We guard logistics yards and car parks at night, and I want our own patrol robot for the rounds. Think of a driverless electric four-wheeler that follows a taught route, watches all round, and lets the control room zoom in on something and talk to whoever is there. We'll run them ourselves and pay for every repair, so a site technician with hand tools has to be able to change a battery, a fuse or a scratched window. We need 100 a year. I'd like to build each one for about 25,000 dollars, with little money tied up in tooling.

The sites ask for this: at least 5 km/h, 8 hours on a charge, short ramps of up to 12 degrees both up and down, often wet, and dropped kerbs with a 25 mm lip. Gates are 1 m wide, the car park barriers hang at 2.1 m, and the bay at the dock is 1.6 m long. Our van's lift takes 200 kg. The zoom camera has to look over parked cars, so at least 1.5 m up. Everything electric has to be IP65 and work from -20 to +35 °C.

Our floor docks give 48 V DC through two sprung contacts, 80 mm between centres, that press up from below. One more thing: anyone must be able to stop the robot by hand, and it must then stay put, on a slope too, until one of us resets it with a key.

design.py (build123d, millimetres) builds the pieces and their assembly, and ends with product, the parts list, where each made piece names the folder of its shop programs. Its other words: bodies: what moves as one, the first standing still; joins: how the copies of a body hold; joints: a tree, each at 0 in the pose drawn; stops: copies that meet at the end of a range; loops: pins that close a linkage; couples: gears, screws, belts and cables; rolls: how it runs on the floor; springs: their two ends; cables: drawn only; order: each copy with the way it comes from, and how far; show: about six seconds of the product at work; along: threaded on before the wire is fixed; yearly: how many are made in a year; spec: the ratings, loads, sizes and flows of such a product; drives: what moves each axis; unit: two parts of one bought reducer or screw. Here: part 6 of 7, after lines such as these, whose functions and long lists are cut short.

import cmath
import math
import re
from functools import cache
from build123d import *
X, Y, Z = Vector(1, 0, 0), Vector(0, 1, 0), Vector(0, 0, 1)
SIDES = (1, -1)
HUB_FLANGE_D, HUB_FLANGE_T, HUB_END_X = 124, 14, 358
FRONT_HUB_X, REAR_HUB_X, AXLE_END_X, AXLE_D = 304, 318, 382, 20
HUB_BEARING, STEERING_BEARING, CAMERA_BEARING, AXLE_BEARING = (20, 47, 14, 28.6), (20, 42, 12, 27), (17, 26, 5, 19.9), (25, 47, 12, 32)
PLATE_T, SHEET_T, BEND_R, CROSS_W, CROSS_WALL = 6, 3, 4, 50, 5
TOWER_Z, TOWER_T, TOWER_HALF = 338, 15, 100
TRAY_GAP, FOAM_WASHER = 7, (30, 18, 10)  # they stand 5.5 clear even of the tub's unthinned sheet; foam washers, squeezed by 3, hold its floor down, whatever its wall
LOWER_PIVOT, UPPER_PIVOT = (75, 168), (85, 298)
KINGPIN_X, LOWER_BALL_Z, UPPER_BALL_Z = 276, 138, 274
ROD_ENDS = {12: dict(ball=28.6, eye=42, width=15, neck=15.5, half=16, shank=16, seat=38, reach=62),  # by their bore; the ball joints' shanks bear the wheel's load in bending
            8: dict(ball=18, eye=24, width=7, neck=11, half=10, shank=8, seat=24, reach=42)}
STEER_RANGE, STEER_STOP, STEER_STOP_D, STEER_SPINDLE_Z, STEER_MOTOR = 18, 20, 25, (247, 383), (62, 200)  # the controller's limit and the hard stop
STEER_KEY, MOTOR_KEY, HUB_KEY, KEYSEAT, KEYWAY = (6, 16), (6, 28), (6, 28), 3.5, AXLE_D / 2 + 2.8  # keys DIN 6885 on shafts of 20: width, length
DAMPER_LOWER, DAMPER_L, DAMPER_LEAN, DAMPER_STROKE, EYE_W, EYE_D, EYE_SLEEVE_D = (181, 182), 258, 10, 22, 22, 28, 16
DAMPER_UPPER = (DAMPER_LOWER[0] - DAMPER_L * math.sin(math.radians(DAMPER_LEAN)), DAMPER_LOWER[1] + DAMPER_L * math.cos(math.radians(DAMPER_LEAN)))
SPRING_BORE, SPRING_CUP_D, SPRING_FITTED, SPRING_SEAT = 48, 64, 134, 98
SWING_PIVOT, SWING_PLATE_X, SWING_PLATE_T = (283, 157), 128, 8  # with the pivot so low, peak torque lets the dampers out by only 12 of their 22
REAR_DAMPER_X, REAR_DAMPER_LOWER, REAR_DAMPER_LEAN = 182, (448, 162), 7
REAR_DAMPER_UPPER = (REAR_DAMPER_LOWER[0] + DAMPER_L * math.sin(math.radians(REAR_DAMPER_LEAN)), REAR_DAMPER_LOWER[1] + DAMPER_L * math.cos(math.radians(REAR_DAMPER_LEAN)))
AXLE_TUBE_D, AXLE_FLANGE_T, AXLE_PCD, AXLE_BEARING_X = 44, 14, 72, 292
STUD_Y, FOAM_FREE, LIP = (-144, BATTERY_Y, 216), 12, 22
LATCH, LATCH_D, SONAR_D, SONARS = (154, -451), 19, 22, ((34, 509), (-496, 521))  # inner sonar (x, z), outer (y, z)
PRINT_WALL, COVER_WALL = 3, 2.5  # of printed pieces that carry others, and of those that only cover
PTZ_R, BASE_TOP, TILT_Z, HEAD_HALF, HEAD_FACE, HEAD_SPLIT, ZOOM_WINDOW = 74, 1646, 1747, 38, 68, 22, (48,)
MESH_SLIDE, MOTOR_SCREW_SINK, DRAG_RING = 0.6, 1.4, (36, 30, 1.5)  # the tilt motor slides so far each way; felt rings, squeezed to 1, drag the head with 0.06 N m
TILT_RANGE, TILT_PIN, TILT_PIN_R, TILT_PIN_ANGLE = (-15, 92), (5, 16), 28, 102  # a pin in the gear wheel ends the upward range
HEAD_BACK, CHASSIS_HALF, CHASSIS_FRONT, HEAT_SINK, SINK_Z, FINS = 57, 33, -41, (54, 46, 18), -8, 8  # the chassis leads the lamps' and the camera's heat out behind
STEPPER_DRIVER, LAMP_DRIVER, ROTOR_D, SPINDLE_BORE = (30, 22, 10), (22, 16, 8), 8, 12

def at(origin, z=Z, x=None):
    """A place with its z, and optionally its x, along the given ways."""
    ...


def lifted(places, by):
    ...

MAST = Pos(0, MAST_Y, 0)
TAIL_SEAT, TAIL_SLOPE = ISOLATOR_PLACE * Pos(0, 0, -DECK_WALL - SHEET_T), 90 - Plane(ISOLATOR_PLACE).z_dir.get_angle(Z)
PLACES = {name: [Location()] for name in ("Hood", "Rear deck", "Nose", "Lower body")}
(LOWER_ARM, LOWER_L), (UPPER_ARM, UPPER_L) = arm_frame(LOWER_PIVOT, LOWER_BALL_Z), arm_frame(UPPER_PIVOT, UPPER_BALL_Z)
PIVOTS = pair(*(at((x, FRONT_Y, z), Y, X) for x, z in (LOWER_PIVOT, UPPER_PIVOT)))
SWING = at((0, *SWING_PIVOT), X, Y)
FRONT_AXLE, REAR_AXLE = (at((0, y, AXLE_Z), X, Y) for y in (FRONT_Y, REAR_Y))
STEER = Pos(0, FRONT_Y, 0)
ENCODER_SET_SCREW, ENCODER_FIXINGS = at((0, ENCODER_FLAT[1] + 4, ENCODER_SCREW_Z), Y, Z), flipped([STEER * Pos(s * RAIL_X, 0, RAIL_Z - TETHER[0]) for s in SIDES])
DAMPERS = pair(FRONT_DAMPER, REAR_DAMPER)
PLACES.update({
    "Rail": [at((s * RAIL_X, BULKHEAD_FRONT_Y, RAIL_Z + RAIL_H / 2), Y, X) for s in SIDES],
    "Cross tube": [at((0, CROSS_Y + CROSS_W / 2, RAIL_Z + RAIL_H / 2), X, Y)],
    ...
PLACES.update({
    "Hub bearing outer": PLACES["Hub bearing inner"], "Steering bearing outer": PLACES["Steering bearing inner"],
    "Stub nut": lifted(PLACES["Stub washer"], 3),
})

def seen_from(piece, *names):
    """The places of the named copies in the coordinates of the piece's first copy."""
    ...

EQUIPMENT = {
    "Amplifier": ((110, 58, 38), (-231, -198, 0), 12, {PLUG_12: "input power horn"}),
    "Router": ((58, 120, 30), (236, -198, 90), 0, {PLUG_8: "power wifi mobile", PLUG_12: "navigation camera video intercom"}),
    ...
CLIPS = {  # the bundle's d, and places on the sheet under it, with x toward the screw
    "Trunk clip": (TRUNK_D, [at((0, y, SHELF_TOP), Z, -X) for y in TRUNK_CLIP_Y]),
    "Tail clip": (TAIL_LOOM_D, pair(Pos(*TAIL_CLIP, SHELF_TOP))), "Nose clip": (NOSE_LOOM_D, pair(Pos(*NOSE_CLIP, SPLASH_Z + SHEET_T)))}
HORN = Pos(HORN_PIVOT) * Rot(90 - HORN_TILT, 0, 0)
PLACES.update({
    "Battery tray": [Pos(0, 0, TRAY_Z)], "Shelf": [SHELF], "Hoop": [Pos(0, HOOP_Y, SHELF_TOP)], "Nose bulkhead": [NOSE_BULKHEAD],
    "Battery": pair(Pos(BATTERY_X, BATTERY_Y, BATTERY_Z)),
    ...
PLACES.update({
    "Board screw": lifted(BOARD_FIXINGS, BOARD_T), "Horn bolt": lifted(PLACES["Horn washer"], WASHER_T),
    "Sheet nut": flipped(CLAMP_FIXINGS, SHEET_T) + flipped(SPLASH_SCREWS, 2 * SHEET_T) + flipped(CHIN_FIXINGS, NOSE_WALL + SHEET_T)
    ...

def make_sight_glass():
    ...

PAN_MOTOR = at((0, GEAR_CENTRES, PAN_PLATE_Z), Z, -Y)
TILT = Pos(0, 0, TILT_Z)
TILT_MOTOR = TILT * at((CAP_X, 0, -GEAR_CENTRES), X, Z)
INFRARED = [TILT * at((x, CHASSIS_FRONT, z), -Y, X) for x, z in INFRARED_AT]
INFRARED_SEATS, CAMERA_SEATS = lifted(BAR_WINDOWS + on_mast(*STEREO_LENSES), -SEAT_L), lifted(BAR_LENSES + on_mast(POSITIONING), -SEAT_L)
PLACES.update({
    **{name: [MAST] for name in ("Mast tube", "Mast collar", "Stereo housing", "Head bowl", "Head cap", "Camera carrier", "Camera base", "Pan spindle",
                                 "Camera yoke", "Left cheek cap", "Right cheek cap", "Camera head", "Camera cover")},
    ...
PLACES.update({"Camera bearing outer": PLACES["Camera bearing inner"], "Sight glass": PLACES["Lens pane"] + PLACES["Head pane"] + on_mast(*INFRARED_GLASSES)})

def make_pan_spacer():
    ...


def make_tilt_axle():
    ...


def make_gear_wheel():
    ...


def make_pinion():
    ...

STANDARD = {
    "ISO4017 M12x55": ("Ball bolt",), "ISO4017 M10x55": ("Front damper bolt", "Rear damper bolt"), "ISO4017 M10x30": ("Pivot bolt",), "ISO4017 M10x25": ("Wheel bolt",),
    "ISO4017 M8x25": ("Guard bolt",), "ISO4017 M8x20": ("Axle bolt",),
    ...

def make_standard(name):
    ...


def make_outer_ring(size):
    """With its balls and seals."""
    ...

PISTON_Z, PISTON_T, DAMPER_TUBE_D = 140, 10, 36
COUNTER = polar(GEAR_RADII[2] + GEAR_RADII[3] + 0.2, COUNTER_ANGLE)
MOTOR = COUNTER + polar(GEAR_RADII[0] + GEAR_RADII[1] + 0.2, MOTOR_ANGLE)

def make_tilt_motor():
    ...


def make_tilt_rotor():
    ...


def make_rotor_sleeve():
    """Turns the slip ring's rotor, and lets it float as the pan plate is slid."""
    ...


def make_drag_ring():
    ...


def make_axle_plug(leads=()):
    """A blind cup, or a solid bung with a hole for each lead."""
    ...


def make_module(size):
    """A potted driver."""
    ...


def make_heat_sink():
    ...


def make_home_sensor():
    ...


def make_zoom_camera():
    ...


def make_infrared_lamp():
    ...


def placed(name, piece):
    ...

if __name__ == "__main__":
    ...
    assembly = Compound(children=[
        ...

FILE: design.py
        *placed("Pan spacer", make_pan_spacer()),  # Pan spacer
        *placed("Gear wheel", make_gear_wheel()),  # Gear wheel
        *placed("Pinion", make_pinion()),  # Pinion
        *placed("Home sensor", make_home_sensor()),  # Home sensor
        *placed("Tilt axle", make_tilt_axle()),  # Tilt axle
        *placed("Tilt motor", make_tilt_motor()),  # Tilt motor
        *placed("Tilt rotor", make_tilt_rotor()),  # Tilt rotor
        *placed("Zoom camera", make_zoom_camera()),  # Zoom camera
        *placed("Infrared lamp", make_infrared_lamp()),  # Infrared lamp
        *placed("Lamp driver", make_module(LAMP_DRIVER)),  # Lamp driver
        *placed("Stepper driver", make_module(STEPPER_DRIVER)),  # Stepper driver
        *placed("Heat sink", make_heat_sink()),  # Heat sink
        *placed("Rotor sleeve", make_rotor_sleeve()),  # Rotor sleeve
        *placed("Drag ring", make_drag_ring()),  # Drag ring
        *placed("Axle plug", make_axle_plug()),  # Axle plug
        *placed("Axle grommet", make_axle_plug(SIDES)),  # Axle grommet
        *placed("Camera bearing outer", make_outer_ring(CAMERA_BEARING)),  # Camera bearing outer
        *placed("Sight glass", make_sight_glass()),  # Sight glass
        *placed("Pivot bolt", make_standard("Pivot bolt")),  # Pivot bolt
        *placed("Ball joint nut", make_standard("Ball joint nut")),  # Ball joint nut
        *placed("Ball bolt", make_standard("Ball bolt")),  # Ball bolt
        *placed("Stub washer", make_standard("Stub washer")),  # Stub washer
        *placed("Hub washer", make_standard("Hub washer")),  # Hub washer
        *placed("Hub nut", make_standard("Hub nut")),  # Hub nut
        *placed("Wheel bolt", make_standard("Wheel bolt")),  # Wheel bolt
        *placed("Pitman washer", make_standard("Pitman washer")),  # Pitman washer
        *placed("Pitman nut", make_standard("Pitman nut")),  # Pitman nut
        *placed("Steering screw", make_standard("Steering screw")),  # Steering screw
        *placed("Encoder screw", make_standard("Encoder screw")),  # Encoder screw
        *placed("Encoder set screw", make_standard("Encoder set screw")),  # Encoder set screw
        *placed("Tie rod nut", make_standard("Tie rod nut")),  # Tie rod nut
        *placed("Tie bolt", make_standard("Tie bolt")),  # Tie bolt
        *placed("Front damper bolt", make_standard("Front damper bolt")),  # Front damper bolt
        *placed("Front damper nut", make_standard("Front damper nut")),  # Front damper nut
        *placed("Rear damper bolt", make_standard("Rear damper bolt")),  # Rear damper bolt
        *placed("Damper washer", make_standard("Damper washer")),  # Damper washer
        *placed("Damper fork screw", make_standard("Damper fork screw")),  # Damper fork screw
        *placed("Axle bolt", make_standard("Axle bolt")),  # Axle bolt
        *placed("Guard screw", make_standard("Guard screw")),  # Guard screw
        *placed("Contact screw", make_standard("Contact screw")),  # Contact screw
        *placed("Contact nut", make_standard("Contact nut")),  # Contact nut
        *placed("Block washer", make_standard("Block washer")),  # Block washer
        *placed("Block screw", make_standard("Block screw")),  # Block screw
        *placed("Block nut", make_standard("Block nut")),  # Block nut
        *placed("Bulkhead screw", make_standard("Bulkhead screw")),  # Bulkhead screw
        *placed("Stub nut", make_standard("Stub nut")),  # Stub nut
        *placed("Guard bolt", make_standard("Guard bolt")),  # Guard bolt
        *placed("Rail bolt", make_standard("Rail bolt")),  # Rail bolt
        *placed("Shelf screw", make_standard("Shelf screw")),  # Shelf screw
        *placed("Post screw", make_standard("Post screw")),  # Post screw
        *placed("Flange screw", make_standard("Flange screw")),  # Flange screw
        *placed("Clamp screw", make_standard("Clamp screw")),  # Clamp screw
        *placed("Clip screw", make_standard("Clip screw")),  # Clip screw
        *placed("Fan screw", make_standard("Fan screw")),  # Fan screw
        *placed("Fan nut", make_standard("Fan nut")),  # Fan nut
        *placed("Loom screw", make_standard("Loom screw")),  # Loom screw
        *placed("Deck washer", make_standard("Deck washer")),  # Deck washer
        *placed("Deck screw", make_standard("Deck screw")),  # Deck screw
        *placed("Tail screw", make_standard("Tail screw")),  # Tail screw
        *placed("Fork insert", make_standard("Fork insert")),  # Fork insert
        *placed("Fork screw", make_standard("Fork screw")),  # Fork screw
        *placed("Unit nut", make_standard("Unit nut")),  # Unit nut
        *placed("Chin washer", make_standard("Chin washer")),  # Chin washer
        *placed("Chin screw", make_standard("Chin screw")),  # Chin screw
        *placed("Splash screw", make_standard("Splash screw")),  # Splash screw
        *placed("Unit screw", make_standard("Unit screw")),  # Unit screw
        *placed("Box insert", make_standard("Box insert")),  # Box insert
        *placed("Box screw", make_standard("Box screw")),  # Box screw
        *placed("Lid screw", make_standard("Lid screw")),  # Lid screw
        *placed("Box gland", make_standard("Box gland")),  # Box gland
        *placed("Hoop screw", make_standard("Hoop screw")),  # Hoop screw
        *placed("Clinch nut", make_standard("Clinch nut")),  # Clinch nut
        *placed("Antenna screw", make_standard("Antenna screw")),  # Antenna screw
        *placed("Gland", make_standard("Gland")),  # Gland
        *placed("Bar insert", make_standard("Bar insert")),  # Bar insert
        *placed("Bar screw", make_standard("Bar screw")),  # Bar screw
        *placed("Bar cover screw", make_standard("Bar cover screw")),  # Bar cover screw
        *placed("Pod insert", make_standard("Pod insert")),  # Pod insert
        *placed("Pod screw", make_standard("Pod screw")),  # Pod screw
        *placed("Lamp screw", make_standard("Lamp screw")),  # Lamp screw
        *placed("Antenna nut", make_standard("Antenna nut")),  # Antenna nut
        *placed("Pedestal insert", make_standard("Pedestal insert")),  # Pedestal insert
        *placed("Pedestal washer", make_standard("Pedestal washer")),  # Pedestal washer
        *placed("Hood washer", make_standard("Hood washer")),  # Hood washer
        *placed("Horn washer", make_standard("Horn washer")),  # Horn washer
        *placed("Board screw", make_standard("Board screw")),  # Board screw
        *placed("Horn bolt", make_standard("Horn bolt")),  # Horn bolt
        *placed("Sheet nut", make_standard("Sheet nut")),  # Sheet nut
        *placed("Pedestal screw", make_standard("Pedestal screw")),  # Pedestal screw
        *placed("Hood screw", make_standard("Hood screw")),  # Hood screw
        *placed("Mast washer", make_standard("Mast washer")),  # Mast washer
        *placed("Mast bolt", make_standard("Mast bolt")),  # Mast bolt
        *placed("Collar screw", make_standard("Collar screw")),  # Collar screw
        *placed("Collar seal", make_standard("Collar seal")),  # Collar seal
        *placed("Stereo seal", make_standard("Stereo seal")),  # Stereo seal
        *placed("Bowl seal", make_standard("Bowl seal")),  # Bowl seal
        *placed("Base seal", make_standard("Base seal")),  # Base seal
        *placed("Stereo screw", make_standard("Stereo screw")),  # Stereo screw
        *placed("Fascia screw", make_standard("Fascia screw")),  # Fascia screw
        *placed("Intercom screw", make_standard("Intercom screw")),  # Intercom screw
        *placed("Sensor screw", make_standard("Sensor screw")),  # Sensor screw
        *placed("Panorama screw", make_standard("Panorama screw")),  # Panorama screw
        *placed("Bowl washer", make_standard("Bowl washer")),  # Bowl washer
        *placed("Bowl screw", make_standard("Bowl screw")),  # Bowl screw
        *placed("Carrier screw", make_standard("Carrier screw")),  # Carrier screw
        *placed("Beacon screw", make_standard("Beacon screw")),  # Beacon screw
        *placed("Base insert", make_standard("Base insert")),  # Base insert
        *placed("Base screw", make_standard("Base screw")),  # Base screw
        *placed("Bowl insert", make_standard("Bowl insert")),  # Bowl insert
        *placed("Band screw", make_standard("Band screw")),  # Band screw
        *placed("Pan plate screw", make_standard("Pan plate screw")),  # Pan plate screw
        *placed("Pan motor screw", make_standard("Pan motor screw")),  # Pan motor screw
        *placed("Wheel set screw", make_standard("Wheel set screw")),  # Wheel set screw
        *placed("Pinion set screw", make_standard("Pinion set screw")),  # Pinion set screw
        *placed("Home magnet", make_standard("Home magnet")),  # Home magnet
        *placed("Yoke screw", make_standard("Yoke screw")),  # Yoke screw
        *placed("Tilt motor screw", make_standard("Tilt motor screw")),  # Tilt motor screw
        *placed("Head insert", make_standard("Head insert")),  # Head insert
        *placed("Axle set screw", make_standard("Axle set screw")),  # Axle set screw
        *placed("Zoom screw", make_standard("Zoom screw")),  # Zoom screw
        *placed("Cover screw", make_standard("Cover screw")),  # Cover screw
        *placed("Cap screw", make_standard("Cap screw")),  # Cap screw
        *placed("Chassis screw", make_standard("Chassis screw")),  # Chassis screw
        *placed("Sealing washer", make_standard("Sealing washer")),  # Sealing washer
        *placed("Tilt seal", make_standard("Tilt seal")),  # Tilt seal
        *placed("Tilt pin", make_standard("Tilt pin")),  # Tilt pin
    ])


def copies(*names):
    return [f"{name}-{k + 1}" for name in names for k in range(len(PLACES[name]))]


def some(name, *numbers):
    return [f"{name}-{k}" for k in numbers]


def share(index, parts, *names):
    """Of each name, the copies in that part of its list: one side of two, one corner of four."""
    return [copy for name in names for size in [len(PLACES[name]) // parts] for copy in copies(name)[index * size:(index + 1) * size]]


def place_of(copy):
    name, number = copy.rsplit("-", 1)
    return PLACES[name][int(number) - 1]


def xyz(vector):
    return [round(v, 4) + 0 for v in Vector(vector)]


def thread(d, pitch, place, length, male=False):
    return {"male": male, "d": d, "pitch": pitch, "from": xyz(place.position), "to": xyz((place * Pos(0, 0, -length)).position)}


def tapped(piece, screw, d, pitch, skip, length, count=None):
    """The threads that a bought piece has for the named screws, which first pass through skip."""
    return [thread(d, pitch, p, length) for p in lifted(seen_from(piece, screw)[:count], -skip)]


def made(material, finish, *names):
    return {name: {"folder": name.lower().replace(" ", "_"), "material": material, "finish": finish} for name in names}


def bought(what, material, finish, grams, **more):
    return {"bought": what, "material": material, "finish": finish, "grams": grams, **more}


BLACK, WHITE, GREY, SILVER, DARK_GLASS = "black paint", "white paint", "#8b8d8f paint", "aluminium", "#0c0c10 plastic"
STEEL, ALLOY, PLASTIC = "alloy steel 42CrMo4", "aluminium A380", "ABS"
TRANSAXLE = "transaxle gearbox 32:1 with differential, 24 V 500 W 2400 rpm motor, 8 N m brake with release lever, and encoder, all IP65"
GEARMOTOR = "planetary gearmotor 24 V 100 W 2000 rpm 100:1 with hollow output, IP65"
ENCODER = "absolute encoder 5 V with blind hollow shaft 10, ball bearings and stator coupling, IP67"
DAMPER, WHEEL, LAMP_UNIT = "coil-over damper 258 x 44", "alloy wheel 8 inch with knobby tyre 130/80-8", "LED lamp 12 V 6 W, IP67"
LOUDSPEAKER, FOAM_TAPE = "horn loudspeaker 8 ohm 30 W, IP66", "self-adhesive closed-cell foam strip 3 x 2"
PAN_STEPPER, TILT_STEPPER, SLIP_RING = "stepper motor NEMA 17, 12 V 0.3 N m", "flat stepper motor 50 x 11.4, 12 V 0.1 N m", "capsule slip ring, 12 ways of 2 A"
ROD_ENDS_SOLD = {12: "sealed heavy-duty rod end, bore 12, shank M16x1.5", 8: "high-misalignment rod end M8"}
UNITS = {"Amplifier": ("audio amplifier 12 V 30 W", 350), "Router": ("4G and Wi-Fi router with Ethernet switch, 12 V 8 W", 380), "Inertial sensor": ("inertial sensor 5 V", 60),
         "Navigation computer": ("fanless computer 12 V 25 W", 1300), "Video computer": ("fanless video computer 12 V 30 W", 1300),
         "Contactor": ("contactor 100 A with 12 V 3 W coil, mirror contact and booted studs", 400), "Precharge resistor": ("precharge resistor 47 ohm 25 W", 40),
         "Safety relay": ("two-channel safety relay 12 V with feedback loop, monitored reset and plugs for two stop buttons in series", 260),
         "Main fuse": ("fuse holder with 80 A fuse and booted studs", 120), "Fuse block": ("covered fuse block with a 100 A bus and blade fuses of 30, 15 and 2 A", 160), "Minus bar": ("covered bus bar 100 A", 110),
         "Motor controller": ("two-channel motor controller 24 V, 70 A and 10 A, with brake output, stop input and booted studs", 750),
         "Converter": ("DC converter 24 V to 12 V 20 A with enable input and booted studs", 450), "Charger": ("finned charger 48 V to 29 V 600 W with booted studs", 1400)}
SHAFT_END = Pos(0, 0, AXLE_END_X)

PIECES = {
    **made("ASA", WHITE, "Hood", "Rear deck"), **made("ASA", GREY, "Nose", "Lower body"),
    **made("aluminium 6061-T6", "#55585c anodised aluminium", "Rail", "Cross tube", "Front bulkhead", "Rear bulkhead", "Tower plate", "Tower lug", "Side plate", "Mast plate",
           "Guard post", "Guard block", "Steering stop"),
    **made("aluminium 6061-T6", WHITE, "Mast tube", "Mast foot", "Deck ring", "Mast cap"),
    **made("aluminium 6061-T6", SILVER, "Steering housing", "Gear wheel", "Stud sleeve", "Mast spacer", "Battery stop", "Pillar", "Battery clamp"),
    **made("aluminium 5052-H32", SILVER, "Battery tray", "Shelf", "Hoop", "Nose bulkhead", "Chin bracket", "Splash floor", "Pan plate", "Deck rail", "Tail bracket", "Camera chassis",
           "Bar cover", "Loom bar"),
    **made("aluminium 5052-H32", WHITE, "Horn fork"), **made("aluminium 5052-H32", BLACK, "Sonar bracket"),
    **made("structural steel S355", BLACK, "Pivot tube", "Lower leg", "Upper leg", "Lower yoke", "Upper yoke", "Damper lug", "Swing tube", "Swing plate", "Damper boss", "Tie rod",
           "Skid plate", "Shield", "Guard ear"),
    **made("structural steel S355", "zinc steel", "Upright", "Steering arm", "Pitman arm", "Hub spacer", "Steering spacer", "Damper fork"),
    **made(STEEL, "zinc steel", "Stub axle", "Steering spindle", "Pivot insert", "Fork bush"), **made("steel C45", "zinc steel", "Front hub", "Rear hub"),
    **made("stainless steel 303", "stainless steel", "Pivot pin", "Swing pin", "Pan spindle", "Pan spacer", "Tilt axle"),
    **made("spring steel", "#1560c8 paint", "Front spring", "Rear spring"), **made("brass C360", "brass", "Pinion", "Contact sleeve"), **made("copper", "nickel", "Contact plate"),
    **made("acetal (POM)", "black plastic", "Bush", "Contact block"),
    **made("resin", WHITE, "Sensor bar", "Stereo housing", "Head bowl", "Head cap", "Camera yoke"),
    **made("PA12", WHITE, "Pedestal", "Left lamp pod", "Right lamp pod", "Mast collar", "Stereo fascia", "Intercom housing", "Camera base", "Left cheek cap", "Right cheek cap", "Camera head", "Camera cover"),
    **made("PA12", "white plastic", "Camera carrier"), **made("PA12", BLACK, "Sonar seat"),
    **made("foam", "black rubber", "Fascia seal", "Head seal", "Sink seal", "Bar seal"),
    **made("acrylic", DARK_GLASS, "Bar pane", "Laser pane", "Lens pane", "Head pane"),
    **made("acrylic", "clear", "Beacon lens"), **made("acrylic", "#0c0c10 clear acrylic", "Sight glass", "Zoom pane"),
    **made("FR4", "green plastic", "Distribution board", "Beacon board"),
    **made("PA12", WHITE, "Distribution box"), **made("aluminium 5052-H32", SILVER, "Box lid"), **made("foam", "black rubber", "Box seal"),
    **{name: {"bought": standard} for standard, names in STANDARD.items() for name in names},
    **{f"{where} bearing {race}": {"bought": f"BEARING {number}"} for where, number in (("Hub", 6204), ("Steering", 6004), ("Camera", 6803)) for race in ("inner", "outer")},
    **{name: bought("parallel key DIN 6885 6x{}x{}".format(*size), "steel C45", "steel", grams) for name, size, grams in (("Hub key", HUB_KEY, 7), ("Motor key", MOTOR_KEY, 7), ("Steering key", STEER_KEY, 4))},
    **{name: bought(ROD_ENDS_SOLD[d], STEEL, "zinc steel", grams, threads=[thread(ROD_ENDS[d]["shank"], pitch, at((-ROD_ENDS[d]["reach"], 0, 0), -X), 3 * d, True)])
       for name, d, pitch, grams in (("Ball joint", 12, 1.5, 160), ("Tie rod end", 8, 1.25, 26))},
    "Joint ball": bought(ROD_ENDS_SOLD[12], "bearing steel 100Cr6", "chrome", 70), "Tie ball": bought(ROD_ENDS_SOLD[8], "bearing steel 100Cr6", "chrome", 15),
    "Safety washer": bought("large washer ISO 7093 M12", "steel C45", "zinc steel", 22), "Contact washer": bought("large washer ISO 7093 M5", "stainless steel 304", "stainless steel", 1.5),
    "Heavy washer": bought("heavy washer DIN 7349 M8", "steel C45", "zinc steel", 9), "Encoder washer": bought("large washer ISO 7093 M3", "stainless steel 304", "stainless steel", 0.3),
    "Ring lug": bought("crimp ring lug M5 for 4 mm2", "copper", "nickel", 2),
    "Terminal boot": bought("terminal boot for an M5 stud with lug", "rubber EPDM", "black rubber", 4), "Nut cap": bought("insulating cap for an M5 stud", "rubber EPDM", "black rubber", 4),
    "Damper body": bought(DAMPER, STEEL, "chrome", 480, threads=[thread(DAMPER_TUBE_D, 1.5, Pos(0, 0, 130), 70, True)]),
    "Damper rod": bought(DAMPER, STEEL, "chrome", 290), "Eye sleeve": bought(DAMPER, STEEL, "zinc steel", 12),
    "Spring collar": bought("self-locking spring collar M36x1.5", "aluminium 6061-T6", "#e0621a paint", 60, threads=[thread(DAMPER_TUBE_D, 1.5, Pos(0, 0, SPRING_SEAT + 5), 15)]),
    "Wheel": bought(WHEEL, "aluminium A356", SILVER, 1900), "Tyre": bought(WHEEL, "rubber", "black rubber", 4100),
    "Hub cap": bought("hub cap 58", PLASTIC, "chrome", 25),
    "Axle case": bought(TRANSAXLE, ALLOY, SILVER, 4300, threads=[thread(8, 1.25, p, AXLE_FLANGE_T) for p in lifted(seen_from("Axle case", "Axle bolt"), -SWING_PLATE_T)]),
    "Drive motor": bought(TRANSAXLE, STEEL, BLACK, 3300), "Drive rotor": bought(TRANSAXLE, STEEL, "copper", 2100), "Brake": bought(TRANSAXLE, STEEL, "zinc steel", 900),
    "Drive encoder": bought(TRANSAXLE, PLASTIC, "black plastic", 60), "Countershaft": bought(TRANSAXLE, STEEL, "steel", 650), "Differential": bought(TRANSAXLE, STEEL, "steel", 1500),
    **{name: bought(TRANSAXLE, STEEL, "steel", grams, threads=[thread(16, 1.5, end, AXLE_END_X - HUB_END_X + 1, True)])
       for name, grams, end in (("Left half shaft", 1600, SHAFT_END), ("Right half shaft", 1000, Rot(180, 0, 0) * SHAFT_END))},
    "Axle bearing": bought(TRANSAXLE, "bearing steel 100Cr6", "steel", 80), "Axle seal": bought(TRANSAXLE, "rubber NBR", "black rubber", 15),
    "Steering motor": bought(GEARMOTOR, STEEL, BLACK, 2800), "Steering output": bought(GEARMOTOR, STEEL, "steel", 200),
    "Steering encoder": bought(ENCODER, ALLOY, SILVER, 110), "Encoder hub": bought(ENCODER, "stainless steel 304", "stainless steel", 15, threads=[thread(3, 0.5, ENCODER_SET_SCREW * Pos(0, 0, -0.5), 3)]),
    "Battery": bought("self-heating LiFePO4 battery 12.8 V 200 Ah with protection, thermistor, CAN gauge and booted posts, IP65", PLASTIC, "dark grey plastic", 26000),
    "Foam strip": bought(f"self-adhesive foam strip 20 x {FOAM_FREE}", "foam", "black rubber", 12), "Foam washer": bought("self-adhesive closed-cell foam washer {} x {} x {}".format(*FOAM_WASHER), "foam", "black rubber", 0.7),
    "Rail tape": bought("self-adhesive rubber tape 20 x 0.5", "rubber EPDM", "black rubber", 2),
    "Fan": bought("fan 92 x 25 with finger guard, 12 V 3 W, IP68", "PBT-GF30", "black plastic", 120), "Fan filter": bought("louvred grille 92 with washable filter mat", PLASTIC, "black plastic", 30),
    **{name: bought(f"P-clip d{d} for M4", "PA6", "black plastic", round(d / 10, 1)) for name, (d, _) in CLIPS.items()}, "Cable tie": bought("cable tie 4.8", "PA6", "black plastic", 0.6),
    "Grommet": bought("cable grommet 10 x 5", "rubber", "black rubber", 1), "Mast grommet": bought("cable grommet 30 x 25", "rubber", "black rubber", 2),
    "Entry grommet": bought("slit sealing grommet for a hole of 30 and ten cables of 2.5 to 7, IP65", "rubber EPDM", "black rubber", 11),
    **{name: bought(f"{what}, IP65", "aluminium 6063-T6", "black anodised aluminium", grams) for name, (what, grams) in UNITS.items()},
    "Satellite antenna": bought("GNSS patch antenna, IP65", PLASTIC, "black plastic", 50, threads=tapped("Satellite antenna", "Antenna screw", 4, 0.7, SHEET_T, 6.5)),
    "Latch": bought("wing screw latch M6", "zinc", "chrome", 40, threads=[thread(6, 1, Pos(0, 0, -3), 10, True)]),
    "Latch seal": bought("sealing washer 32 x 19 x 1.5", "rubber EPDM", "black rubber", 1),
    "Lamp": bought(LAMP_UNIT, ALLOY, BLACK, 150, threads=tapped("Lamp", "Lamp screw", 4, 0.7, 10, 9, 1)), "Lamp optic": bought(LAMP_UNIT, "PC", "white plastic", 1),
    **{name: bought(what, PLASTIC, finish, grams, threads=[thread(SONAR_D, 1.5, Location(), 18, True)]) for name, what, finish, grams in (
        ("Sonar", "ultrasonic sensor M22, 12 V, IP65", "black plastic", 20), ("Stop button", "latching stop button 22 mm, two break contacts 6 A, IP65", "red plastic", 60),
        ("Key switch", "key switch 22 mm, off, on and sprung reset, 6 A, IP65", "chrome", 60))},
    "Front sonar": bought("ultrasonic parking sensor d14, 12 V, IP67", PLASTIC, "black plastic", 8),
    "Isolator": bought("two-pole battery isolator switch 100 A with booted studs, IP65", PLASTIC, "red plastic", 280, threads=[thread(SONAR_D, 1.5, Pos(0, 0, 14), 14, True)]),
    "Panel nut": bought("panel nut M22x1.5", "PA6", "black plastic", 2, threads=[thread(SONAR_D, 1.5, Pos(0, 0, 5), 5)]),
    "Gland nut": bought("lock nut M16x1.5", "PA6", "black plastic", 1, threads=[thread(16, 1.5, Pos(0, 0, 4), 4)]),
    "Box gland nut": bought("lock nut M12x1.5", "PA6", "black plastic", 0.7, threads=[thread(12, 1.5, Pos(0, 0, 4), 4)]),
    "Antenna": bought("4G and Wi-Fi stub antenna M12, IP65", PLASTIC, "black plastic", 45, threads=[thread(12, 1.75, Location(), 14, True)]),
    "Horn": bought(LOUDSPEAKER, PLASTIC, "white plastic", 1800, threads=tapped("Horn", "Horn washer", 8, 1.25, SHEET_T, 18)),
    "Horn screw": bought(LOUDSPEAKER, "stainless steel 304", "stainless steel", 2),
    "Camera": bought("colour board camera 720p with infrared-cut filter, 12 V 1 W", "FR4", "black plastic", 12), "Laser": bought("infrared laser module 850 nm, 12 V 1 W", "FR4", "black plastic", 10),
    "Infrared camera": bought("monochrome board camera 720p for 850 nm, without infrared-cut filter, 12 V 1 W", "FR4", "black plastic", 12),

    "Sensor hub": bought("potted eight-port USB hub with 12 V pass-through, 1 W", PLASTIC, "black plastic", 45),
    "Breather": bought("self-adhesive pressure vent d22, IP67", "PET", "white plastic", 0.2), "Button boot": bought("sealing boot for a 16 mm button, IP67", "silicone", "grey rubber", 1),
    "Intercom seal": bought(FOAM_TAPE, "foam", "black rubber", 0.6), "Rim seal": bought(FOAM_TAPE, "foam", "black rubber", 0.9),
    "Intercom": bought("intercom module with call button, 12 V 2 W", "FR4", "steel", 40),
    "Intercom membrane": bought("self-adhesive acoustic vent d22, water-repellent polyester mesh", "PET", "black plastic", 0.2),
    "Pan motor": bought(PAN_STEPPER, STEEL, BLACK, 220, threads=tapped("Pan motor", "Pan motor screw", 3, 0.5, SHEET_T, 5, 4)), "Pan rotor": bought(PAN_STEPPER, STEEL, "steel", 70),
    "Tilt motor": bought(TILT_STEPPER, STEEL, BLACK, 70, threads=tapped("Tilt motor", "Tilt motor screw", 3, 0.5, PRINT_WALL - MOTOR_SCREW_SINK, 6)), "Tilt rotor": bought(TILT_STEPPER, STEEL, "steel", 25),
    "Slip ring": bought(SLIP_RING, PLASTIC, "black plastic", 12), "Slip ring rotor": bought(SLIP_RING, PLASTIC, "brass", 6),
    "Home sensor": bought("Hall switch 5 V", PLASTIC, "black plastic", 2),
    "Zoom camera": bought("30x network zoom camera block with RS-485 and day-night output, 12 V 4 W", ALLOY, BLACK, 260, threads=tapped("Zoom camera", "Zoom screw", 3, 0.5, SHEET_T, 5)),
    "Stepper driver": bought("RS-485 stepper driver module 12 V 1 A with home input", PLASTIC, "black plastic", 12),
    "Lamp driver": bought("constant-current LED driver module 12 V 350 mA with enable input", PLASTIC, "black plastic", 5),
    "Heat sink": bought("finned heat sink {} x {} x {}".format(*HEAT_SINK), "aluminium 6063-T6", "black anodised aluminium", 55),
    "Rotor sleeve": bought("soft silicone sleeve 12 x 8 x 8", "silicone", "black rubber", 0.6), "Cheek seal": bought(FOAM_TAPE, "foam", "black rubber", 0.2),
    "Drag ring": bought("self-adhesive felt ring {} x {} x {}".format(*DRAG_RING), "felt", "black felt", 0.2),
    "Axle plug": bought("sealing plug for a bore of 10", "rubber EPDM", "black rubber", 0.8), "Axle grommet": bought("slit sealing grommet for a bore of 10 and two cables of 3", "rubber EPDM", "black rubber", 0.7),
    "Infrared lamp": bought("infrared LED 1 W on a metal core, with lens", "PC", "#303034 plastic", 3),
}


# Bodies and joints. Wishbones count left lower, left upper, right lower, right upper; wheels and dampers left front, left rear, right front, right rear.

def wishbone(k):
    kind, side = ("Lower", "Upper")[k % 2], k // 2
    return share(k, 4, "Pivot tube") + share(side, 2, f"{kind} leg", f"{kind} yoke", *["Damper lug"] * (kind == "Lower"))


def bushes(k):
    return some("Bush", 2 * k + 1, 2 * k + 2)


def eyes(k):
    """The sleeve, bolt and, in front only, nut of each eye of a damper, the lower first."""
    side, parts = k // 2, ("Rear damper bolt",) if k % 2 else ("Front damper bolt", "Front damper nut")
    return [[f"Eye sleeve-{2 * k + end + 1}", *share(2 * side + end, 4, *parts)] for end in (0, 1)]


def spring_of(k):
    return f"{('Front', 'Rear')[k % 2]} spring-{k // 2 + 1}"


def corner(a, b, opposite):
    """The angle between two sides of a triangle."""
    return math.degrees(math.acos((a * a + b * b - opposite ** 2) / (2 * a * b)))


def travel(angle, sense):
    """How far an angle that depends on a damper's length turns, as that goes fully out and fully in."""
    return sorted(round(sense * (angle(DAMPER_L) - angle(DAMPER_L + s * DAMPER_STROKE)), 1) for s in SIDES)


def spring_angles(pivot, lower, upper):
    """The angles at an arm's pivot and at its damper's lower eye, each by the damper's length."""
    a, b = math.dist(pivot, lower), math.dist(pivot, upper)
    return lambda length: corner(a, b, length), lambda length: corner(a, length, b)


(LOWER_ANGLE, FRONT_EYE_ANGLE), (SWING_ANGLE, REAR_EYE_ANGLE) = spring_angles(LOWER_PIVOT, DAMPER_LOWER, DAMPER_UPPER), spring_angles(SWING_PIVOT, REAR_DAMPER_LOWER, REAR_DAMPER_UPPER)


def upper_angle(length):
    """How far the upper wishbone hangs, by the damper's length."""
    pivot = Vector(*LOWER_PIVOT)
    reach = pivot + (Vector(KINGPIN_X, LOWER_BALL_Z) - pivot).rotate(Axis.Z, LOWER_ANGLE(DAMPER_L) - LOWER_ANGLE(length)) - Vector(*UPPER_PIVOT)
    return reach.get_angle(X) - corner(reach.length, UPPER_L, UPPER_BALL_Z - LOWER_BALL_Z)


def joint(name, kind, on, place, axis=None, **more):
    return {"name": name, "type": kind, "on": on, "moves": name, "at": xyz(place.position), "axis": xyz(axis or Plane(place).z_dir), **more}


def loop(a, b, place, **more):
    return {"between": [a, b], "at": xyz(place.position), "axis": xyz(Plane(place).z_dir), **more}


AXLE_PARTS = ("Axle case", "Drive motor", "Brake", "Drive encoder", "Axle bearing", "Axle seal")
INFRARED_PANES = copies("Sight glass")[-len(INFRARED):]
WHEEL_PARTS = ("Wheel", "Tyre", "Wheel bolt", "Hub cap")
BODIES = {
    "frame": copies("Rail"),
    "swing frame": copies("Swing tube", "Swing plate", "Damper boss", "Damper washer", "Axle bolt", *AXLE_PARTS) + bushes(4) + eyes(1)[0] + eyes(3)[0],
    "differential": copies("Differential"), "countershaft": copies("Countershaft"), "drive rotor": copies("Drive rotor"),
    "steering": copies("Steering spindle", "Pitman arm", "Steering spacer", "Steering bearing inner", "Steering key", "Motor key", "Pitman washer", "Pitman nut",
                       "Encoder hub", "Encoder set screw", "Steering output")
    + some("Tie ball", 1, 3) + some("Tie bolt", 1, 3),
    "pan": copies("Pan spindle", "Pan spacer", "Camera yoke", "Yoke screw", "Left cheek cap", "Right cheek cap", "Cap screw", "Tilt motor", "Tilt motor screw", "Slip ring rotor",
                  "Rotor sleeve", "Cheek seal", "Drag ring") + some("Sealing washer", 4, 5) + ["Stepper driver-2"]
    + share(0, 2, "Gear wheel", "Wheel set screw", "Home magnet", "Camera bearing inner") + share(1, 2, "Camera bearing outer", "Home sensor"),
    "tilt": copies("Camera head", "Camera cover", "Cover screw", "Tilt axle", "Head insert", "Axle set screw", "Zoom camera", "Zoom screw", "Zoom pane", "Infrared lamp", "Lamp driver",
                   "Camera chassis", "Chassis screw", "Heat sink", "Sink seal", "Head seal", "Tilt seal", "Tilt pin", "Axle plug", "Axle grommet") + some("Sealing washer", 1, 2, 3) + INFRARED_PANES
    + share(1, 2, "Gear wheel", "Wheel set screw", "Home magnet", "Camera bearing inner"),
    "pan rotor": ["Pan rotor-1", *share(0, 2, "Pinion", "Pinion set screw")], "tilt rotor": ["Tilt rotor-1", *share(1, 2, "Pinion", "Pinion set screw")],
}
SWING_TRAVEL = travel(SWING_ANGLE, 1)
JOINTS = [
    joint("swing frame", "hinge", "frame", SWING, range=SWING_TRAVEL),
    joint("differential", "hinge", "swing frame", REAR_AXLE), joint("countershaft", "hinge", "swing frame", REAR_AXLE * Pos(COUNTER)),
    joint("drive rotor", "hinge", "swing frame", REAR_AXLE * Pos(MOTOR)),
    joint("steering", "hinge", "frame", STEER * Pos(0, 0, TOWER_Z), range=[-STEER_STOP, STEER_STOP]),
    joint("pan", "hinge", "frame", MAST * Pos(0, 0, BASE_TOP)), joint("pan rotor", "hinge", "frame", MAST * PAN_MOTOR),
    joint("tilt", "hinge", "pan", MAST * TILT, -X, range=list(TILT_RANGE)), joint("tilt rotor", "hinge", "pan", MAST * TILT_MOTOR, -X),
]
# The balls have no range of their own: they go only as far as the dampers' stops and the steering take them
LOOPS, SPRINGS, STOPS = [], [], [{"joint": "swing frame", "at": end, "between": ["Damper rod-2", "Damper body-2"]} for end in SWING_TRAVEL]
STOPS += [{"joint": "steering", "at": -s * STEER_STOP, "between": ["Pitman arm-1", stop]} for s, stop in zip(SIDES, copies("Steering stop"))]
STOPS += [{"joint": "tilt", "at": TILT_RANGE[1], "between": ["Tilt pin-1", "Camera yoke-1"]}]
for side, hand in enumerate(("left", "right")):
    lower, upper, knuckle, tie, front, rear = (f"{hand} {part}" for part in ("lower arm", "upper arm", "knuckle", "tie rod", "front wheel", "rear wheel"))
    k, lower_travel, upper_travel = 2 * side, travel(LOWER_ANGLE, -SIDES[side]), travel(upper_angle, -SIDES[side])
    BODIES.update({
        lower: wishbone(k) + bushes(k) + share(k, 4, "Ball joint", "Ball joint nut") + eyes(k)[0],
        upper: wishbone(k + 1) + bushes(k + 1) + share(k + 1, 4, "Ball joint", "Ball joint nut"),
        knuckle: share(side, 2, "Upright", "Steering arm", "Stub axle", "Stub washer", "Stub nut", "Hub bearing inner", "Hub spacer", "Joint ball", "Safety washer", "Ball bolt")
        + share(k, 4, "Hub washer", "Hub nut") + share(k + 1, 4, "Tie ball", "Tie bolt"),
        tie: share(side, 2, "Tie rod", "Tie rod end", "Tie rod nut"),
        front: share(side, 2, "Front hub", "Hub bearing outer") + share(k, 4, *WHEEL_PARTS),
        rear: [f"{hand.capitalize()} half shaft-1", *share(side, 2, "Rear hub", "Hub key"), *share(k + 1, 4, "Hub washer", "Hub nut", *WHEEL_PARTS)],
    })
    JOINTS += [joint(lower, "hinge", "frame", PIVOTS[k], range=lower_travel), joint(upper, "hinge", "frame", PIVOTS[k + 1], range=upper_travel),
               joint(knuckle, "ball", lower, PLACES["Joint ball"][k], Z), joint(tie, "ball", "steering", PLACES["Tie ball"][k], Z),
               joint(front, "hinge", knuckle, PLACES["Wheel"][k], X), joint(rear, "hinge", "swing frame", PLACES["Wheel"][k + 1], X)]
    LOOPS += [loop(upper, knuckle, PLACES["Joint ball"][k + 1], type="ball"), loop(tie, knuckle, PLACES["Tie ball"][k + 1], type="ball")]
    STOPS += [{"joint": arm, "at": end, "between": share(k, 4, "Damper rod", "Damper body")} for arm, ends in ((lower, lower_travel), (upper, upper_travel)) for end in ends]
    for n, damper, carrier, angle in ((k, f"{hand} front damper", lower, FRONT_EYE_ANGLE), (k + 1, f"{hand} rear damper", "swing frame", REAR_EYE_ANGLE)):
        BODIES.update({damper: share(n, 4, "Damper body", "Spring collar"), f"{damper} rod": share(n, 4, "Damper rod")})
        BODIES[damper if n == k else f"{damper} rod"].append(spring_of(n))
        JOINTS += [joint(damper, "hinge", carrier, PLACES["Eye sleeve"][2 * n], range=travel(angle, SIDES[side])),
                   joint(f"{damper} rod", "slide", damper, DAMPERS[n], range=[-DAMPER_STROKE, DAMPER_STROKE])]
        STOPS += [{"joint": damper, "at": end, "between": share(n, 4, "Damper rod", "Damper body")} for end in travel(angle, SIDES[side])]
        LOOPS.append(loop(f"{damper} rod", "frame", PLACES["Eye sleeve"][2 * n + 1]))
        SPRINGS.append({"copy": spring_of(n), "from": [damper, xyz(place_of(spring_of(n)).position)], "to": [f"{damper} rod", xyz((place_of(spring_of(n)) * Pos(0, 0, SPRING_FITTED)).position)]})


def joined(kind, hosts, *guests):
    """Joins each guest to its host; hosts share the guests evenly."""
    hosts, guests = [hosts] if isinstance(hosts, str) else hosts, [copy for group in guests for copy in group]
    return [[guest, hosts[k * len(hosts) // len(guests)], kind] for k, guest in enumerate(guests)]


PODS, BAR_PANES = copies("Left lamp pod", "Right lamp pod"), copies("Bar pane") + some("Laser pane", 1, 2) + some("Lens pane", 1, 2)
JOINS = [
    # TIG welds in aluminium
    *joined("weld", "Cross tube-1", copies("Rail", "Side plate")), *joined("weld", "Rear bulkhead-1", copies("Rail", "Tower plate")),
    *joined("weld", "Front bulkhead-1", copies("Rail", "Tower plate", "Guard post", "Guard block")), *joined("weld", "Tower plate-1", copies("Tower lug", "Steering stop")),
    *joined("weld", "Mast plate-1", copies("Side plate")),
    *joined("weld", "Mast tube-1", copies("Mast foot", "Deck ring", "Mast cap")),
    # MIG welds in steel
    *(join for k in range(4) for parts in [wishbone(k)] for join in joined("weld", parts[0], parts[1:3]) + joined("weld", parts[3], parts[1:3], parts[4:])),
    *joined("weld", copies("Upright"), copies("Steering arm")), *joined("weld", "Swing tube-1", copies("Swing plate")),
    *joined("weld", copies("Swing plate"), copies("Damper boss")), *joined("weld", "Skid plate-1", copies("Shield", "Guard ear")),
    *joined("press", copies("Pivot tube", "Swing tube"), copies("Bush")), *joined("press", copies("Front hub"), copies("Hub bearing outer")),
    *joined("press", copies("Rear bulkhead", "Front bulkhead") * 4 + copies("Side plate") + some("Tower lug", 2, 1, 4, 3), copies("Pivot insert")),
    *joined("press", "Steering housing-1", copies("Steering bearing outer")), *joined("press", "Mast tube-1", copies("Mast grommet", "Entry grommet")),
    *joined("press", "Mast collar-1", copies("Collar seal")), *joined("snap", copies("Wheel"), copies("Hub cap")), *joined("press", copies("Nose bulkhead", "Hoop"), copies("Clinch nut")),
    *joined("press", "Shelf-1", copies("Unit nut")[:-2]), *joined("press", "Splash floor-1", copies("Unit nut")[-2:]),
    *joined("press", copies("Shelf", "Shelf", "Splash floor", "Chin bracket", "Deck rail", "Tail bracket", "Shelf"), copies("Sheet nut")),
    *joined("press", copies(*["Nose bulkhead"] * 3, "Horn fork", *["Lower body"] * 2, *["Shelf"] * 3, *["Nose bulkhead"] * 2), copies("Grommet")), *joined("tie", "Loom bar-1", copies("Cable tie")),
    *joined("press", some("Contact screw", 1, 3, 2, 4), copies("Terminal boot", "Nut cap")),
    *joined("press", "Rotor sleeve-1", copies("Pan spindle", "Slip ring rotor")), *joined("press", "Gear wheel-2", copies("Tilt pin")),
    *joined("press", copies("Tilt axle"), copies("Axle plug", "Axle grommet")), *joined("press", "Stereo housing-1", copies("Stereo seal")), *joined("press", "Intercom housing-1", copies("Button boot")),
    # The knurled inserts are melted into the nylon, not pressed
    *joined("press", PODS, copies("Pod insert")), *joined("press", "Pedestal-1", copies("Pedestal insert", "Fork insert")),
    *joined("press", "Camera base-1", copies("Base insert")), *joined("press", "Camera head-1", copies("Head insert")), *joined("press", "Distribution box-1", copies("Box insert")),
    # The rails and the sonars' seats are bonded to the shells with methacrylate, and the sonars bedded in silicone
    *joined("glue", "Lower body-1", copies("Deck rail")), *joined("glue", "Nose-1", copies("Sonar seat")), *joined("glue", copies("Sonar seat"), copies("Front sonar")),
    # The foam seals and the membranes are self-adhesive
    *joined("glue", copies("Sensor bar", "Distribution box", "Intercom housing", "Head bowl"), copies("Bar seal", "Box seal", "Intercom seal", "Rim seal")),
    *joined("glue", copies("Bar cover", "Distribution box", "Head bowl"), copies("Breather")),
    *joined("glue", copies("Stereo housing", "Intercom housing", "Camera head", "Camera chassis"), copies("Fascia seal", "Intercom membrane", "Head seal", "Sink seal")),
    *joined("glue", "Camera yoke-1", copies("Cheek seal", "Drag ring")),
    # Panes are bedded in silicone, which is cut to change them; bearings, magnets, sensors and the inserts in resin in epoxy
    *joined("glue", "Sensor bar-1", copies("Bar insert"), BAR_PANES), *joined("glue", "Head bowl-1", copies("Bowl insert")),
    *joined("glue", "Stereo fascia-1", some("Lens pane", 3, 4), ["Laser pane-3"]), *joined("glue", "Head bowl-1", ["Head pane-1"]),
    *joined("glue", "Head cap-1", copies("Head pane")[1:], copies("Beacon lens")), *joined("glue", "Camera head-1", copies("Zoom pane"), INFRARED_PANES),
    *joined("glue", copies("Lens pane", "Head pane"), copies("Sight glass")[:-len(INFRARED)]),
    *joined("glue", copies("Camera base", "Camera yoke"), copies("Camera bearing outer")),
    *joined("glue", copies("Gear wheel"), copies("Home magnet")), *joined("glue", copies("Camera base", "Camera yoke"), copies("Home sensor")),
    *joined("glue", copies("Battery clamp"), copies("Foam strip")), *joined("glue", "Lower body-1", copies("Foam washer")), *joined("glue", copies("Rail"), copies("Rail tape")),
    # Heat-conducting adhesive
    *joined("glue", "Camera chassis-1", copies("Infrared lamp", "Lamp driver", "Heat sink")), *joined("glue", copies("Pan plate", "Camera yoke"), copies("Stepper driver")),
    *joined("glue", "Bar cover-1", copies("Sensor hub")),
]


# Order of assembly
# The frame and the arms are welded on dummy pins. The suspension's M10 bolts get 35 N m: their 18 kN pass through steel alone, at 210 MPa on a pin's end and 190 on an eye's sleeve.
# The damper forks' M8 screws get 20 N m, which their heavy washers spread to 45 MPa on the side plates. Screws and plain nuts in metal get medium threadlocker.
# Toe and camber are set by half turns of the rod ends, ride height by the spring collars. The steering encoder's zero is taught midway between the two hard stops.
# Before the head goes in, the tilt wheel is held on a dummy axle in its bedded bearing, and the motor is slid against it to 0.1 of backlash, then screwed tight.
# The distribution box's glands have sealing rings; each lead goes through its gland before it gets its plug.
# The mast's leads are drawn out of its lowest port one by one and laid into their grommet, which is then pushed home from the front, under the deck.
# With the hood off, all fuses pull out (the 12 V ones after the six screws of their box's lid), and a battery lifts straight out after its own three leads and its clamp's two screws; no other cable lies over it.
# The fans' mats are washed from below, between the bulkhead's cheeks. The head's cap lifts off with the pan-tilt camera after three screws.

def put(names, way=Z, travel=60):
    return [{"put": [names] if isinstance(names, str) else names, "from": xyz(way), "travel": travel}]


def fit(*groups, travel=60, sense=1):
    """Puts each copy in along its own z; those that come the same way go in together."""
    steps = []
    for group in groups:
        ways = {}
        for copy in copies(group) if isinstance(group, str) else group:
            ways.setdefault(tuple(xyz(Plane(place_of(copy)).z_dir * sense)), []).append(copy)
        steps += [step for way, names in ways.items() for step in put(names, way, travel)]
    return steps


def thread_in(copy, *moves):
    """Puts a copy in by a way with corners, given from its place outward."""
    return [{"put": [copy], "path": [xyz(move) for move in moves]}]


def aside(name, steps, way=Z, travel=300):
    """Builds a group on the bench, and puts it in."""
    return [{"group": name, "steps": steps}, *put(f"@{name}", way, travel)]


def wishbone_steps(k):
    (tube, *legs, tip), lugs = wishbone(k)[:4], wishbone(k)[4:]
    out = Plane(place_of(tip)).x_dir
    return aside(f"wishbone {k + 1}", [
        *put(tube), *fit(legs), *put(tip, out), *(put(lugs) if lugs else []), *fit(bushes(k)), *put(f"Pivot pin-{k + 1}", -Y, 220),
        *aside(f"ball joint {k + 1}", put(share(k, 4, "Ball joint", "Joint ball")) + put(f"Ball joint nut-{k + 1}", -out), out, 60)], out if k % 2 else -Z) + fit(some("Pivot bolt", 2 * k + 1, 2 * k + 2))


def damper_steps(k, way):
    down = -Plane(DAMPERS[k]).z_dir
    return aside(f"coil-over {k + 1}", [*put(share(k, 4, "Damper body", "Damper rod", "Eye sleeve")), *put(spring_of(k), down, 260), *put(f"Spring collar-{k + 1}", down, 130)], way)


def eye_steps(k, end):
    _, bolt, nut = eyes(k)[end]
    return fit([bolt]) + thread_in(nut, 24 * Y, 300 * SIDES[k // 2] * X)


def knuckle_steps(side):
    out, mine = X * SIDES[side], lambda *names: share(side, 2, *names)
    races = [[inner, outer] for inner, outer in zip(mine("Hub bearing inner"), mine("Hub bearing outer"))]
    hub = [*put(mine("Front hub")), *put(races[0], -out), *put(mine("Hub spacer"), out), *put(races[1], out)]
    return aside(f"knuckle {side + 1}", [*put(mine("Upright")), *put(mine("Steering arm"), Y), *put(mine("Stub axle"), out, 80), *fit(mine("Stub washer"), mine("Stub nut")),
                                         *aside(f"hub {side + 1}", hub, out, 90)], out, 200)


def tie_rod_steps(side):
    ends = [aside(f"tie rod end {k + 1}", put(share(k, 4, "Tie rod end", "Tie ball")) + put(f"Tie rod nut-{k + 1}", -out), out, 40)
            for k in (2 * side, 2 * side + 1) for out in [Plane(PLACES["Tie rod end"][k]).x_dir]]
    return aside(f"tie rod {side + 1}", put(f"Tie rod-{side + 1}") + ends[0] + ends[1], X * SIDES[side], 400)


def sight_glasses(panes):
    return [glass for glass, host in zip(copies("Sight glass"), copies("Lens pane", "Head pane")) if host in panes]


BAR_BOARDS = [[*some("Infrared camera", 2 * side + 1, 2 * side + 2), f"Laser-{side + 1}", f"Camera-{side + 1}"] for side in (0, 1)]
SCREWED_BOARDS = copies("Infrared camera") + copies("Camera")[:len(CAMERA_SEATS)] + copies("Laser", "Intercom")


def sensor_steps(panes, boards, travel=24):
    screws = [screw for board in boards for screw in share(SCREWED_BOARDS.index(board), len(SCREWED_BOARDS), "Sensor screw")]
    return fit(panes, sight_glasses(panes), travel=20) + fit(boards, travel=travel, sense=-1) + fit(screws, travel=10)


def races(name, number):
    return [f"{name} bearing inner-{number}", f"{name} bearing outer-{number}"]


def stepper_steps(k, name, *moves):
    steps = put(copies(f"{name} motor", f"{name} rotor")) + fit(share(k, 2, "Pinion"), share(k, 2, "Pinion set screw"), travel=20)
    return [{"group": f"{name} drive", "steps": steps}, *thread_in(f"@{name} drive", *moves)]


def wheel_steps(k):
    return fit(share(k, 4, "Hub washer"), share(k, 4, "Hub nut")) + fit(share(k, 4, "Wheel", "Tyre"), travel=200) + fit(share(k, 4, "Wheel bolt"), share(k, 4, "Hub cap"))


ORDER = [
    # Frame
    *put(copies("Rail")), *put("Cross tube-1", Y), *put("Rear bulkhead-1", -Y, 220), *aside("tower", put("Tower plate-1") + put(copies("Steering stop"), -Z), -Y, 220),
    *put("Front bulkhead-1", -Y), *put("Guard block-1", -Y), *put(copies("Tower lug")),
    *put("Side plate-1", X), *put("Side plate-2", -X), *put("Mast plate-1"), *fit("Guard post"), *fit("Pivot insert", travel=15),
    # Steering and front suspension
    *aside("steering head", [*put("Steering housing-1"), *put(races("Steering", 2)), *put("Steering spacer-2", -Z), *put(races("Steering", 1), -Z),
                             *put("Steering spindle-1", Z, 140), *put("Steering spacer-1", -Z, 90), *fit("Steering key", "Motor key")], Z, 140),
    *put("Pitman arm-1", -Z, 130), *fit("Pitman washer", "Pitman nut"), *put(copies("Steering motor", "Steering output")), *fit("Steering screw", travel=220),
    *put(copies("Steering encoder", "Encoder hub"), -Z, 110), *fit("Encoder set screw", "Encoder washer", "Encoder screw", travel=20),
    *(step for k in (0, 2) for step in wishbone_steps(k + 1) + damper_steps(k, -Plane(DAMPERS[k]).z_dir) + eye_steps(k, 1) + wishbone_steps(k) + eye_steps(k, 0)),
    *(step for side in (0, 1) for step in tie_rod_steps(side) + knuckle_steps(side)), *fit("Safety washer", "Ball bolt", "Tie bolt"),
    *aside("bulkhead", put("Nose bulkhead-1") + fit(some("Clinch nut", 1, 2), some("Grommet", 1, 2, 3, 10, 11), "Satellite antenna", "Antenna screw"), Y, 200),
    *aside("chin", put("Chin bracket-1") + fit(some("Sheet nut", 7, 8), travel=20), -Y, 100), *fit("Bulkhead screw"),
    {"group": "splash", "steps": put("Splash floor-1") + fit(some("Sheet nut", 5, 6), copies("Unit nut")[-2:])}, *thread_in("@splash", 125 * Z, -300 * Y), *fit("Splash screw"),
    # Rear axle
    *fit(some("Gland", 1, 2, 3, 4)), *put("Damper fork-1", X), *put("Damper fork-2", -X), *fit("Heavy washer", "Damper fork screw"),
    *aside("swing", [*put("Swing tube-1"), *put("Swing plate-1", X), *put("Swing plate-2", -X), *fit("Damper boss", bushes(4)), *put("Swing pin-1", X, 300)], Y, 300),
    *fit(some("Pivot bolt", 9, 10)), *put(copies(*AXLE_PARTS, "Drive rotor", "Countershaft", "Differential", "Left half shaft", "Right half shaft"), Y, 300), *fit("Axle bolt"),
    *damper_steps(1, -Y), *damper_steps(3, -Y), *fit("Fork bush", "Damper washer", "Rear damper bolt", "Hub key", "Rear hub", travel=80),
    # Body, mast and equipment
    *fit("Rail tape"),
    *aside("tub", [*put("Lower body-1"), *fit(some("Gland", 5, 6, 7), some("Gland nut", 1, 2, 3), some("Grommet", 5, 6), "Fan", "Fan filter", "Fan screw", "Fan nut"), *(
        step for side in (0, 1) for step in aside(f"deck rail {side + 1}", put(f"Deck rail-{side + 1}") + fit(some("Sheet nut", 2 * side + 9, 2 * side + 10), travel=20), -X * SIDES[side], 40))], Z, 620),
    *fit("Stud sleeve", "Mast spacer", "Foam washer"), *put("Battery tray-1", Z, 350), *put(share(0, 2, "Battery stop")),
    *fit("Pillar", travel=350), *fit("Rail bolt", travel=100), *put(share(1, 2, "Battery stop")),
    *aside("mast", [*put("Mast foot-1"), *put("Mast tube-1"), *put("Deck ring-1", Z, 720), *put("Mast cap-1"),
                    *(step for copy in copies("Mast grommet") for step in thread_in(copy, -52 * Plane(place_of(copy)).z_dir, 820 * Z))], Z, 150),
    *(step for copy in copies("Mast washer", "Mast bolt") for step in put(copy, Z, 120)),
    {"group": "equipment", "steps": [
        *put("Shelf-1"), *put(copies("Unit nut")[:-2], -Z), *fit(some("Sheet nut", 1, 2, 3, 4, 15, 16), some("Grommet", 7, 8, 9)),
        *aside("hoop", put("Hoop-1") + fit(some("Clinch nut", 3, 4))), *fit("Hoop screw"), *put(copies(*EQUIPMENT)), *fit("Unit screw", travel=70),
        *aside("box", [*put("Distribution box-1"), *fit("Box insert", "Distribution board", "Board screw", travel=80),
                       *fit(["Breather-2"], ["Gland-10"], ["Gland nut-6"], "Box gland", "Box gland nut", "Box seal", "Box lid", "Lid screw", travel=30)], Z, 100), *fit("Box screw")]},
    *thread_in("@equipment", 60 * Z, 25 * Y, 240 * Z),
    *fit("Shelf screw", "Post screw", "Flange screw", *CLIPS, travel=80), *fit("Clip screw", travel=90),
    *aside("nose", [*put("Nose-1"), *fit(some("Sonar", 1, 2), ["Stop button-2"], some("Panel nut", 1, 2, 8), "Sonar seat", "Front sonar", travel=25), *aside("bar", [
        *put("Sensor bar-1"), *fit("Bar insert", travel=20), *sensor_steps(BAR_PANES, BAR_BOARDS[0] + BAR_BOARDS[1], 120), *fit("Bar seal"),
        *aside("bar cover", put("Bar cover-1") + fit("Sensor hub", ["Breather-1"], ["Gland-9"], ["Gland nut-5"]), Y, 60), *fit("Bar cover screw")], -Y, 140), *fit("Bar screw", travel=20)], -Y, 500),
    *fit("Chin washer", "Chin screw"),
    *(step for side in (0, 1) for step in aside(f"pod {side + 1}", [*put(PODS[side]), *fit(*(share(side, 2, *names) for names in (["Pod insert"], ["Lamp", "Lamp optic"], ["Lamp screw"])))], X * SIDES[side], 100)),
    *(step for k, screw in enumerate(copies("Pod screw")) for step in thread_in(screw, 25 * Plane(place_of(screw)).z_dir, (-200 * SIDES[k // 2], 0, 80), 120 * Y, 300 * Z)),
    {"group": "guard", "steps": [*put("Skid plate-1"), *put("Shield-1"), *put(copies("Guard ear"), Y), *fit("Contact block", "Block washer", "Block screw", "Block nut", "Contact plate", "Contact sleeve",
                                 "Contact screw", "Contact washer", "Ring lug", "Contact nut", "Terminal boot", "Nut cap", travel=35)]},
    *thread_in("@guard", -20 * Z, -200 * Y), *fit("Guard screw", "Guard bolt", travel=30),
    *aside("deck", [*put("Rear deck-1"), *aside("tail", put("Tail bracket-1") + fit(some("Sheet nut", 13, 14), travel=10), -Plane(TAIL_SEAT).z_dir, 100),
                    *thread_in("Isolator-1", -40 * Plane(TAIL_SEAT).z_dir, -120 * Y, -100 * Z), *fit("Antenna", "Antenna nut", ["Stop button-1"], "Key switch", some("Panel nut", 5, 6, 7), travel=25)], Z, 900),
    {"group": "rear sonars", "steps": put("Sonar bracket-1") + fit(some("Sonar", 3, 4), some("Panel nut", 3, 4), travel=25)}, *thread_in("@rear sonars", -20 * Z, 180 * Y),
    *fit("Tail screw", "Deck washer", "Deck screw", travel=30),
    *aside("collar", put("Mast collar-1") + put("Collar seal-1", Z, 20), Z, 720), *fit("Collar screw"),
    *aside("intercom", [*put("Intercom housing-1"), *fit("Intercom membrane"), *fit("Button boot", "Intercom seal", sense=-1), *sensor_steps([], ["Intercom-1"], 70)], Y, 80),
    *fit(some("Sealing washer", 10, 11), "Intercom screw"),
    *aside("stereo", put("Stereo housing-1") + put("Stereo seal-1", Z, 100) + put("Stereo seal-2", Z, 30), Z, 280), *fit("Stereo screw", "Fascia seal"),
    *aside("fascia", put("Stereo fascia-1") + sensor_steps([*some("Lens pane", 3, 4), "Laser pane-3"], [*some("Infrared camera", 5, 6), "Laser-3"]), -Y, 60),
    *fit(some("Sealing washer", 6, 7, 8, 9), "Fascia screw", travel=180),
    # Panoramic head and pan-tilt camera
    *aside("bowl", put("Head bowl-1") + put("Bowl seal-1", -Z) + fit("Bowl insert", ["Breather-3"]) + sensor_steps(["Head pane-1"], ["Camera-3"]) + put("Rim seal-1")), *fit("Bowl washer", "Bowl screw", travel=200),
    *aside("loom", put("Loom bar-1") + [{"put": [tie], "in_place": "tied"} for tie in copies("Cable tie")], Z, 900), *fit("Loom screw", travel=200), *fit("Entry grommet", travel=30),
    *aside("carrier", put("Camera carrier-1") + fit(copies("Camera")[3:], "Panorama screw")), *fit("Carrier screw", "Beacon board", "Beacon screw", travel=100),
    *aside("cap", [*put("Head cap-1"), *fit(copies("Head pane")[1:], sight_glasses(copies("Head pane")[1:]), "Beacon lens"), *aside("pan unit", [
        *put("Camera base-1"), *put("Base seal-1", -Z), *fit("Base insert"), *put(races("Camera", 1), -Z), *put("Pan spacer-1"), *put(races("Camera", 2)), *put("Home sensor-1", -Z), *put("Pan spindle-1"),
        *aside("pan wheel", put("Gear wheel-1") + fit(["Home magnet-1"]), -Z, 30), *fit(["Wheel set screw-1"]), *put("Rotor sleeve-1", -Z),
        *aside("pan plate", [*put("Pan plate-1"), *stepper_steps(0, "Pan", -30 * Z), *put(copies("Slip ring", "Slip ring rotor"), -Z), *fit("Pan motor screw", ["Stepper driver-1"])], -Z, 40), *fit("Pan plate screw")], Z, 100),
        *fit("Base screw")]), *fit("Band screw"),
    *aside("yoke", [*put("Camera yoke-1"), *put(races("Camera", 3), -X, 20), *put(races("Camera", 4), X, 20), *stepper_steps(1, "Tilt", 3.4 * X, 140 * Z), *fit("Tilt motor screw", "Drag ring", travel=15),
                    *aside("tilt wheel", put("Gear wheel-2") + fit(["Home magnet-2"], "Tilt pin"), Z, 90), *put(["Home sensor-2", "Stepper driver-2"], Z, 120), *put(copies("Cheek seal"))]),
    *fit("Yoke screw", travel=180),
    *aside("head front", put("Camera head-1") + fit("Zoom pane", INFRARED_PANES, "Head insert", "Tilt seal", travel=30), Z, 160),
    *(step for k, plug in enumerate(copies("Axle plug", "Axle grommet")) for step in aside(f"tilt axle {k + 1}", put(f"Tilt axle-{k + 1}") + put(plug, X * SIDES[k], 30), -X * SIDES[k], 36)),
    *fit("Axle set screw", ["Wheel set screw-2"], travel=70),
    *aside("chassis", [*put("Camera chassis-1"), *put("Zoom camera-1", -Z), *fit("Zoom screw", "Lamp driver", "Infrared lamp", "Heat sink", "Sink seal")], Y, 140),
    *fit("Chassis screw", "Head seal", travel=130), *put("Camera cover-1", Y, 70), *put(copies("Left cheek cap", "Right cheek cap"), Z, 80),
    *fit(copies("Sealing washer")[:5], "Cover screw", "Cap screw", travel=110),
    # Batteries, hood, horn and wheels
    *put(copies("Battery"), Z, 600), *(step for side in (0, 1) for step in aside(f"clamp {side + 1}", put(f"Battery clamp-{side + 1}") + put(f"Foam strip-{side + 1}", -Z))), *fit("Clamp screw"),
    *aside("hood", [*put("Hood-1"), *fit(["Gland-8"], ["Gland nut-4"]), *aside("pedestal", put("Pedestal-1") + fit("Pedestal insert", "Fork insert")), *fit("Pedestal washer", "Pedestal screw")], Z, 320),
    *fit("Latch seal", "Latch", "Hood washer", "Hood screw"), *aside("fork", put("Horn fork-1") + fit(["Grommet-4"])), *fit("Fork screw"),
    *put(copies("Horn", "Horn screw"), Plane(HORN).z_dir, 200), *fit("Horn washer", "Horn bolt"),
    *(step for k in range(4) for step in wheel_steps(k)),
]
